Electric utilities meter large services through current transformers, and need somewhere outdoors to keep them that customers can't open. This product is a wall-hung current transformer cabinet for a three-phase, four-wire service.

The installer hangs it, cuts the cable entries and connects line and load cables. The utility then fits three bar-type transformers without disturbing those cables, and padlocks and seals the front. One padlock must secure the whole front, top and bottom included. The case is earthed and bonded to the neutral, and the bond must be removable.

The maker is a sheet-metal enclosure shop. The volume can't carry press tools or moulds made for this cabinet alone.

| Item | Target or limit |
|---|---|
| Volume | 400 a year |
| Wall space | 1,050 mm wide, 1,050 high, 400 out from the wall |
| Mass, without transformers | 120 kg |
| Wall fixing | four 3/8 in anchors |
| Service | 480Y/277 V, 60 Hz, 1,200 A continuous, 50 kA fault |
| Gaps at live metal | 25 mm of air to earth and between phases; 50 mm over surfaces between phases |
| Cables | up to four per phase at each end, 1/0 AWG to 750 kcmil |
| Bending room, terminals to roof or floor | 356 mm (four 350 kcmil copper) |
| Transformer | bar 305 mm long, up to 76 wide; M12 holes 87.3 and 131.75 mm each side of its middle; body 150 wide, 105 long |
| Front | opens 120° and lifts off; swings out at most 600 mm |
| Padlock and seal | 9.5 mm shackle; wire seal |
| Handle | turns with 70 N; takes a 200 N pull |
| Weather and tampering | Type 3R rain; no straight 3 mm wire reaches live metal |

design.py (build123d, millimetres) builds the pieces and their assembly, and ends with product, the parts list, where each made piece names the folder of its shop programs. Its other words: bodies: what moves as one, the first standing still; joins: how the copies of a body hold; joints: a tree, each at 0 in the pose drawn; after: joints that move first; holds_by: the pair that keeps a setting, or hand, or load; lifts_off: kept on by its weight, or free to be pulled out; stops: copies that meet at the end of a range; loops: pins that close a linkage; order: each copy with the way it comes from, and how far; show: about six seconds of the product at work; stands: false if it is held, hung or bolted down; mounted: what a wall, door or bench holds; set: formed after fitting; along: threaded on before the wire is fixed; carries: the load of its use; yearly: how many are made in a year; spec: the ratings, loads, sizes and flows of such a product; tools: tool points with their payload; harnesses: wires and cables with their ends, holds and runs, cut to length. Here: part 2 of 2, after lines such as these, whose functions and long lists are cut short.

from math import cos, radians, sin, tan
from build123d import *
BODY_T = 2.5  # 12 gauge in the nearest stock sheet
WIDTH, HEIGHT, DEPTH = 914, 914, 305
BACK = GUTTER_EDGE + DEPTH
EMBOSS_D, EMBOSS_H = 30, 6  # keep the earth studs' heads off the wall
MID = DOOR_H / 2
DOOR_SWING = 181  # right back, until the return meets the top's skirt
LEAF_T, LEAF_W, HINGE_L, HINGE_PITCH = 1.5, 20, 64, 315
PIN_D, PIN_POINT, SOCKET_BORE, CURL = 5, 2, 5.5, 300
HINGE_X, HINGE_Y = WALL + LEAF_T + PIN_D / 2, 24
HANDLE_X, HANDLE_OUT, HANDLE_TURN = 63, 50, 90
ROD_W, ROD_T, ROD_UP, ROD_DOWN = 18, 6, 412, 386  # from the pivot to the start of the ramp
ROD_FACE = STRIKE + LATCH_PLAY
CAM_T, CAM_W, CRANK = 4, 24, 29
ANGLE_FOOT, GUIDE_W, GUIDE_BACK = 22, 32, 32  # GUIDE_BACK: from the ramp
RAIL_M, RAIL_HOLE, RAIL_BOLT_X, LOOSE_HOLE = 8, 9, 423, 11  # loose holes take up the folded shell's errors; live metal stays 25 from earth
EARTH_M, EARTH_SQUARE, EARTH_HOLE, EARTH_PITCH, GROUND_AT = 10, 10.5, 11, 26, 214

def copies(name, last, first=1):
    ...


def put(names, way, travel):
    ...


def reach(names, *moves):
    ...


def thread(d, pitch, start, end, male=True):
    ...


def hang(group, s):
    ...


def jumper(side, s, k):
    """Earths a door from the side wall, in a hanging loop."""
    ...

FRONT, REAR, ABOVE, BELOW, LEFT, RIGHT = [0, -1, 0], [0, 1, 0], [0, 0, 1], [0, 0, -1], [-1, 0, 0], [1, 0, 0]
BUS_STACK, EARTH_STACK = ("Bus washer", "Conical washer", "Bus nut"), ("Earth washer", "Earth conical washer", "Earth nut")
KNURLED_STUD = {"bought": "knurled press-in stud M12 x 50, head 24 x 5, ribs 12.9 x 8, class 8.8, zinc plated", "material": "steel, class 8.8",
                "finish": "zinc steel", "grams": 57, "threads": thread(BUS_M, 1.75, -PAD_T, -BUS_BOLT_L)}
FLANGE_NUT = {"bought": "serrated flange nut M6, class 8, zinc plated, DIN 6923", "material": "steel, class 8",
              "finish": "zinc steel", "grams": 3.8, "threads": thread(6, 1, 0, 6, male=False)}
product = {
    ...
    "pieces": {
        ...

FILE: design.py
        "Disc spring": {"bought": "disc spring DIN 2093 C, 31.5 x 16.3 x 0.8, 687 N", "material": "spring steel 51CrV4",
                        "finish": "zinc steel", "grams": 3.6},
        "Spindle washer": {"bought": "ISO7089 M10"},
        "Spindle nut": {"bought": "ISO7040 M10"},  # 12 N m
        "Pivot screw": {"bought": "shoulder screw 8 x 10, M6, ISO 7379, 12.9", "material": "alloy steel 12.9",
                        "finish": "blackened steel", "grams": 11.1, "threads": thread(6, 1, -2.6, -11)},  # greased, like discs and shim
        "Pivot washer": {"bought": "ISO7089 M8"},
        "Pivot nut": FLANGE_NUT,  # 5 N m
        "Bond stud": {"bought": "weld stud M6 x 20, ISO 13918 PT, stainless A2-50", "material": "stainless steel 304",
                      "finish": "stainless steel", "grams": 3.7, "threads": thread(6, 1, 2, 20)},
        "Bond washer": {"bought": "ISO7089 M8"},  # clears the stud's flange
        "Seat nut": FLANGE_NUT,
        "Bond nut": FLANGE_NUT,
        "Weld stud": {"bought": "weld stud M8 x 20, ISO 13918 PT, stainless A2-50", "material": "stainless steel 304",
                      "finish": "stainless steel", "grams": 6.6, "threads": thread(8, 1.25, 2, 20)},
        # The tinned earth bar is clamped on the wall's unbroken zinc, with joint compound
        "Earth stud": {"bought": "carriage bolt M10 x 35, DIN 603, class 8.8, zinc plated", "material": "steel, class 8.8",
                       "finish": "zinc steel", "grams": 30, "threads": thread(EARTH_M, 1.5, -9, -35)},
        "Earth washer": {"bought": "heavy washer DIN 7349 M10, 10.5 x 25 x 4, zinc steel", "material": "mild steel",
                         "finish": "zinc steel", "grams": 12.7},
        "Earth conical washer": {"bought": "conical spring washer DIN 6796 M10, 10.5 x 23 x 2.5", "material": "spring steel",
                                 "finish": "zinc steel", "grams": 6.5},
        "Earth nut": {"bought": "ISO4032 M10"},  # 35 N m
        "Stud washer": {"bought": "ISO7089 M8"},
        "Stud nut": {"bought": "ISO7040 M8"},
        "Ground screw": {"bought": "ISO4026 M12x20", "finish": "zinc steel"},
        "Rail washer": {"bought": "extra large washer ISO 7094 M8, 28 x 3, zinc steel", "material": "mild steel",
                        "finish": "zinc steel", "grams": 13},
        "Lock washer": {"bought": "spring lock washer M8, DIN 127 B, 8.1 x 14.8 x 2", "material": "spring steel",
                        "finish": "zinc steel", "grams": 1.6},
        "End washer": {"bought": "large or penny washer ISO7093 M8, 24 x 2, zinc steel", "material": "mild steel",
                       "finish": "zinc steel", "grams": 6.2},
        "Rail bolt": {"bought": "ISO4017 M8x20"},
        "Rail nut": {"bought": "self-clinching nut M8, for a 10.5 hole in sheet from 2.3, zinc plated", "material": "steel, class 8",
                     "finish": "zinc steel", "grams": 4, "threads": thread(RAIL_M, 1.25, -2.2, 5.5, male=False)},
        "Pad screw": {"bought": "ISO4017 M8x20"},
        "Lug screw": {"bought": "ISO4026 M20x40", "finish": "zinc steel"},  # 45 N m
        "Lug washer": {"bought": "ISO7089 M12"},
        "Lug bolt": {"bought": "ISO4017 M12x50"},
        "CT stud": KNURLED_STUD,
        "Neutral stud": KNURLED_STUD,
        "Bus washer": {"bought": "heavy washer DIN 7349 M12, 13 x 30 x 6, zinc steel", "material": "mild steel",
                       "finish": "zinc steel", "grams": 27},
        "Conical washer": {"bought": "conical spring washer DIN 6796 M12, 13 x 29 x 3", "material": "spring steel",
                           "finish": "zinc steel", "grams": 12},
        "Bus nut": {"bought": "ISO4032 M12"},  # 60 N m
        "Voltage washer": {"bought": "ISO7089 M5"},
        "Voltage screw": {"bought": "ISO7045 M5x10"},
    },
    "bodies": {
        "cabinet": ["Wrapper-1"],
        "left door": ["Left door-1", *copies("Left socket leaf", 3), "Bond stud-3", "Bond washer-3", "Seat nut-3", "Bond nut-3"],
        "right door": ["Right door-1", *copies("Right socket leaf", 3), "Bond stud-4", "Bond washer-4", "Seat nut-4", "Bond nut-4",
                       *copies("Rod guide", 2), *copies("Cam stop", 2), "Plate gasket-1", "Handle plate-1", *copies("Rivet", 3),
                       "Bush-1", "Spacer-1", "Shim-1"],
        "handle": ["Handle-1", "Padlock eye-1", "Spindle-1", "O-ring-1", *copies("Disc spring", 2), "Cam-1", "Spindle washer-1",
                   "Spindle nut-1", *copies("Pivot screw", 2), *copies("Pivot washer", 4), *copies("Pivot nut", 2)],
        "upper rod": ["Upper rod-1"],
        "lower rod": ["Lower rod-1"],
    },
    "joins": [
        # spot welds on laps; the bend reliefs at the bottom's four corners are then filled with MIG weld
        *[[name, "Wrapper-1", "weld"] for name in ["Bottom-1", "Top-1", *copies("Left pin leaf", 3), *copies("Right pin leaf", 3)]],
        ["Header-1", "Top-1", "weld"], ["Threshold-1", "Bottom-1", "weld"],
        *[[name, "Left door-1", "weld"] for name in copies("Left socket leaf", 3)],
        *[[name, "Right door-1", "weld"] for name in copies("Right socket leaf", 3) + copies("Rod guide", 2) + copies("Cam stop", 2)],
        ["Header-1", "Wrapper-1", "weld"],  # a MIG seam up each end
        # stud welds, on spots ground free of zinc, which the powder then covers up to the thread
        *[["Wrapper-1", name, "weld"] for name in copies("Weld stud", 8) + copies("Bond stud", 2)],
        ["Left door-1", "Bond stud-3", "weld"], ["Right door-1", "Bond stud-4", "weld"],
        # TIG welds; each pin is driven into its knuckle and welded at the foot, which is ground free of zinc
        *[[pin, leaf, "weld"] for pin, leaf in zip(copies("Hinge pin", 4), copies("Left pin leaf", 2) + copies("Right pin leaf", 2))],
        ["Lead pin-1", "Left pin leaf-3", "weld"], ["Lead pin-2", "Right pin leaf-3", "weld"],
        ["Spindle-1", "Handle-1", "weld"], ["Padlock eye-1", "Handle-1", "weld"],
        ["Bush-1", "Handle plate-1", "press"],  # kept in by the collar; sold oversize for its H7 seat, drawn as pressed
        *[[stud, f"Phase pad-{k // 2 + 1}", "press"] for k, stud in enumerate(copies("CT stud", 12))],
        ["Neutral stud-1", "Neutral bar-1", "press"],
        *[[nut, bracket, "press"] for nut, bracket in zip(copies("Rail nut", 4), copies("Rail bracket", 4))],
    ],
    "joints": [
        # The doors lift off only when part open, clear of the top, and come away once their jumpers are unbolted
        {"name": "right door", "type": "hinge", "on": "cabinet", "moves": "right door", "at": [HINGE_X, HINGE_Y, MID], "axis": ABOVE,
         "range": [0, DOOR_SWING], "after": {"handle": HANDLE_TURN}, "lifts_off": True},
        {"name": "left door", "type": "hinge", "on": "cabinet", "moves": "left door", "at": [-HINGE_X, HINGE_Y, MID], "axis": BELOW,
         "range": [0, DOOR_SWING], "after": {"handle": HANDLE_TURN, "right door": 90}, "lifts_off": True},
        {"name": "handle", "type": "hinge", "on": "right door", "moves": "handle", "at": [HANDLE_X, 0, MID], "axis": FRONT,
         "range": [0, HANDLE_TURN], "holds_by": ["Disc spring-1", "Shim-1"]},  # the discs also press the collar on the bush
        {"name": "upper rod", "type": "hinge", "on": "handle", "moves": "upper rod", "at": [HANDLE_X, ROD_FACE + ROD_T / 2, MID + CRANK], "axis": FRONT},
        {"name": "lower rod", "type": "hinge", "on": "handle", "moves": "lower rod", "at": [HANDLE_X, ROD_FACE + ROD_T / 2, MID - CRANK], "axis": FRONT},
    ],
    "loops": [
        {"between": [rod, "right door"], "type": "slot", "along": ABOVE, "axis": FRONT,
         "at": [HANDLE_X, ROD_FACE + ROD_T / 2, MID + s * (CRANK + length - GUIDE_BACK - BODY_T / 2)]}
        for rod, s, length in (("upper rod", 1, ROD_UP), ("lower rod", -1, ROD_DOWN))
    ],
    "stops": [
        {"joint": "handle", "at": 0, "between": ["Cam-1", "Cam stop-1"]},
        {"joint": "handle", "at": HANDLE_TURN, "between": ["Cam-1", "Cam stop-2"]},
        # Shut, the doors lie on the threshold too; open, they have no stay, and only come to rest against the skirt
        {"joint": "right door", "at": 0, "between": ["Right door-1", "Header-1"]},
        {"joint": "left door", "at": 0, "between": ["Left door-1", "Header-1"]},
        {"joint": "right door", "at": DOOR_SWING, "between": ["Right door-1", "Top-1"]},
        {"joint": "left door", "at": DOOR_SWING, "between": ["Left door-1", "Top-1"]},
    ],
    "order": [
        {"put": ["Wrapper-1"]},
        put([*copies("Weld stud", 4), "Bond stud-1"], RIGHT, 30),
        put([*copies("Weld stud", 8, 5), "Bond stud-2"], LEFT, 30),
        put(copies("Left pin leaf", 3), LEFT, 20),
        put(copies("Right pin leaf", 3), RIGHT, 20),
        put(copies("Hinge pin", 4) + copies("Lead pin", 2), ABOVE, 70),
        put("Bottom-1", BELOW, 40),
        put("Threshold-1", BELOW, 20),
        put("Header-1", FRONT, 60),
        put("Top-1", ABOVE, 50),  # shell and doors are coated after their last weld
        *[step for k, way in enumerate((RIGHT, RIGHT, LEFT, LEFT), 1) for step in (
            {"group": f"bracket {k}", "steps": [{"put": [f"Rail bracket-{k}"]}, put(f"Rail nut-{k}", REAR, 20)]},
            put(f"@bracket {k}", way, 30))],
        *[reach(copies(name, last, last - 3), [x, 0, 0], [0, -330, 0]) for name in ("Stud washer", "Stud nut") for last, x in ((4, 120), (8, -120))],
        *[reach([f"{name}-{k}"], [x, 0, 0], [0, -100, 0]) for name in ("Bond washer", "Seat nut", "Bond nut") for k, x in ((1, 50), (2, -50))],
        put(copies("Earth stud", 6), REAR, 50),
        put("Earth bar-1", FRONT, 330),
        put(copies("Ground lug", 2), FRONT, 330),
        *[put(copies(name, 4), FRONT, 330) for name in EARTH_STACK],
        put(copies("Ground screw", 8), FRONT, 30),
        {"group": "bus", "steps": [
            {"put": ["Neutral bar-1", *copies("Phase pad", 6)]},
            put(["Neutral stud-1", *copies("CT stud", 12)], REAR, 60),
            put(copies("Lug", 8), FRONT, 50),
            put(copies("Lug washer", 32), FRONT, 80),
            put(copies("Lug bolt", 32), FRONT, 120),
            *[put(copies(name, 32), REAR, 60) for name in BUS_STACK],
            put(copies("Insulating rail", 2), REAR, 40),
            put(copies("Rail washer", 16), REAR, 40),
            put(copies("Lock washer", 16), REAR, 40),
            put(copies("Pad screw", 16), REAR, 50),
            put(copies("Primary bar", 3), FRONT, 80),
            *[put(copies(name, 44, 33), FRONT, 80) for name in BUS_STACK],
            put(copies("Lug screw", 32), FRONT, 50),
            put(copies("Voltage washer", 4), FRONT, 100),
            put(copies("Voltage screw", 4), FRONT, 100)]},
        put("@bus", FRONT, 330),
        put(copies("End washer", 4), FRONT, 30),
        put(copies("Lock washer", 20, 17), FRONT, 30),
        put(copies("Rail bolt", 4), FRONT, 40),
        put("Bonding strap-1", FRONT, 330),
        *[put([f"{bus}-45", *copies(earth, 6, 5)], FRONT, 330) for bus, earth in zip(BUS_STACK, EARTH_STACK)],
        {"group": "left door", "steps": [
            {"put": ["Left door-1"]},
            put([*copies("Left socket leaf", 3), "Bond stud-3"], REAR, 30),
            *[put(name, REAR, 30) for name in ("Bond washer-3", "Seat nut-3", "Bond nut-3")]]},
        hang("@left door", -1),
        {"group": "lever", "steps": [
            {"put": ["Handle-1"]}, put("Spindle-1", REAR, 20), put("Padlock eye-1", REAR, 20), put("O-ring-1", REAR, 50)]},
        {"group": "right door", "steps": [
            {"put": ["Right door-1"]},
            put([*copies("Right socket leaf", 3), *copies("Rod guide", 2), *copies("Cam stop", 2), "Bond stud-4"], REAR, 30),
            put("Plate gasket-1", FRONT, 20),
            put("Handle plate-1", FRONT, 20),
            put(copies("Rivet", 3), FRONT, 20),
            put("Bush-1", FRONT, 20),
            put("@lever", FRONT, 80),
            *[put(name, REAR, 50) for name in ("Spacer-1", "Shim-1", *copies("Disc spring", 2), "Cam-1", "Spindle washer-1", "Spindle nut-1")],
            put(copies("Pivot washer", 2), REAR, 30),
            put("Upper rod-1", ABOVE, 450),
            put("Lower rod-1", BELOW, 450),
            put(copies("Pivot washer", 4, 3), REAR, 30),
            reach(copies("Pivot nut", 2), [-40, 0, 0], [0, 40, 0]),  # held under the cam while the screw goes in
            put(copies("Pivot screw", 2), REAR, 30),
            *[put(name, REAR, 40) for name in ("Bond washer-4", "Seat nut-4", "Bond nut-4")]]},
        hang("@right door", 1),
    ],
    "harnesses": [jumper("Left", -1, 1), jumper("Right", 1, 2)],
    "show": [
        {"move": {"handle": HANDLE_TURN}, "seconds": 1},
        {"move": {"right door": 120}, "seconds": 1.3},
        {"move": {"left door": 140}, "seconds": 1.5},
        {"move": {"left door": 0}, "seconds": 1.2},
        {"move": {"right door": 0}, "seconds": 1},
        {"move": {"handle": 0}, "seconds": 0.7},
    ],
    "carries": [{"on": copies("Primary bar", 3), "newtons": 150}],  # three CTs
    "stands": False,
    "mounted": ["Wrapper-1"],
    "spec": {
        # Nothing here switches or fuses: the service's own protection clears a fault
        "volts": 480, "amps": 1200, "hz": 60, "ka": 50, "watts_lost": 100, "cooling": "AN", "ip": 32,  # but for the Type 3R drains
        "size": [2 * (HINGE_X + LEAF_T) + SOCKET_BORE, HANDLE_OUT + BACK + EMBOSS_H, HEIGHT], "grams": 99500,
        "loads": [{"joint": "handle", "newtons": 70},
                  *[{"on": pad, "newtons": 3000, "way": RIGHT} for pad in copies("Phase pad", 4, 3)]],  # middle phase at 105 kA peak
        "mates": [["Phase pad-1", "NEMA pad 4"], ["Phase pad-2", "NEMA pad 4"], ["Neutral bar-1", "NEMA pad 4"], ["Lug-3", "NEMA lug 4"],
                  ["Primary bar-1", "NEMA pad 2"], ["Primary bar-1", "bar 60x10"], ["CT stud-1", "stud M12"], ["Earth stud-1", "stud M10"]],
        "swap": {"pull": FRONT, "grip": "Primary bar-1", "release": "Bus nut", "live": False, "tools": True},
    },
}
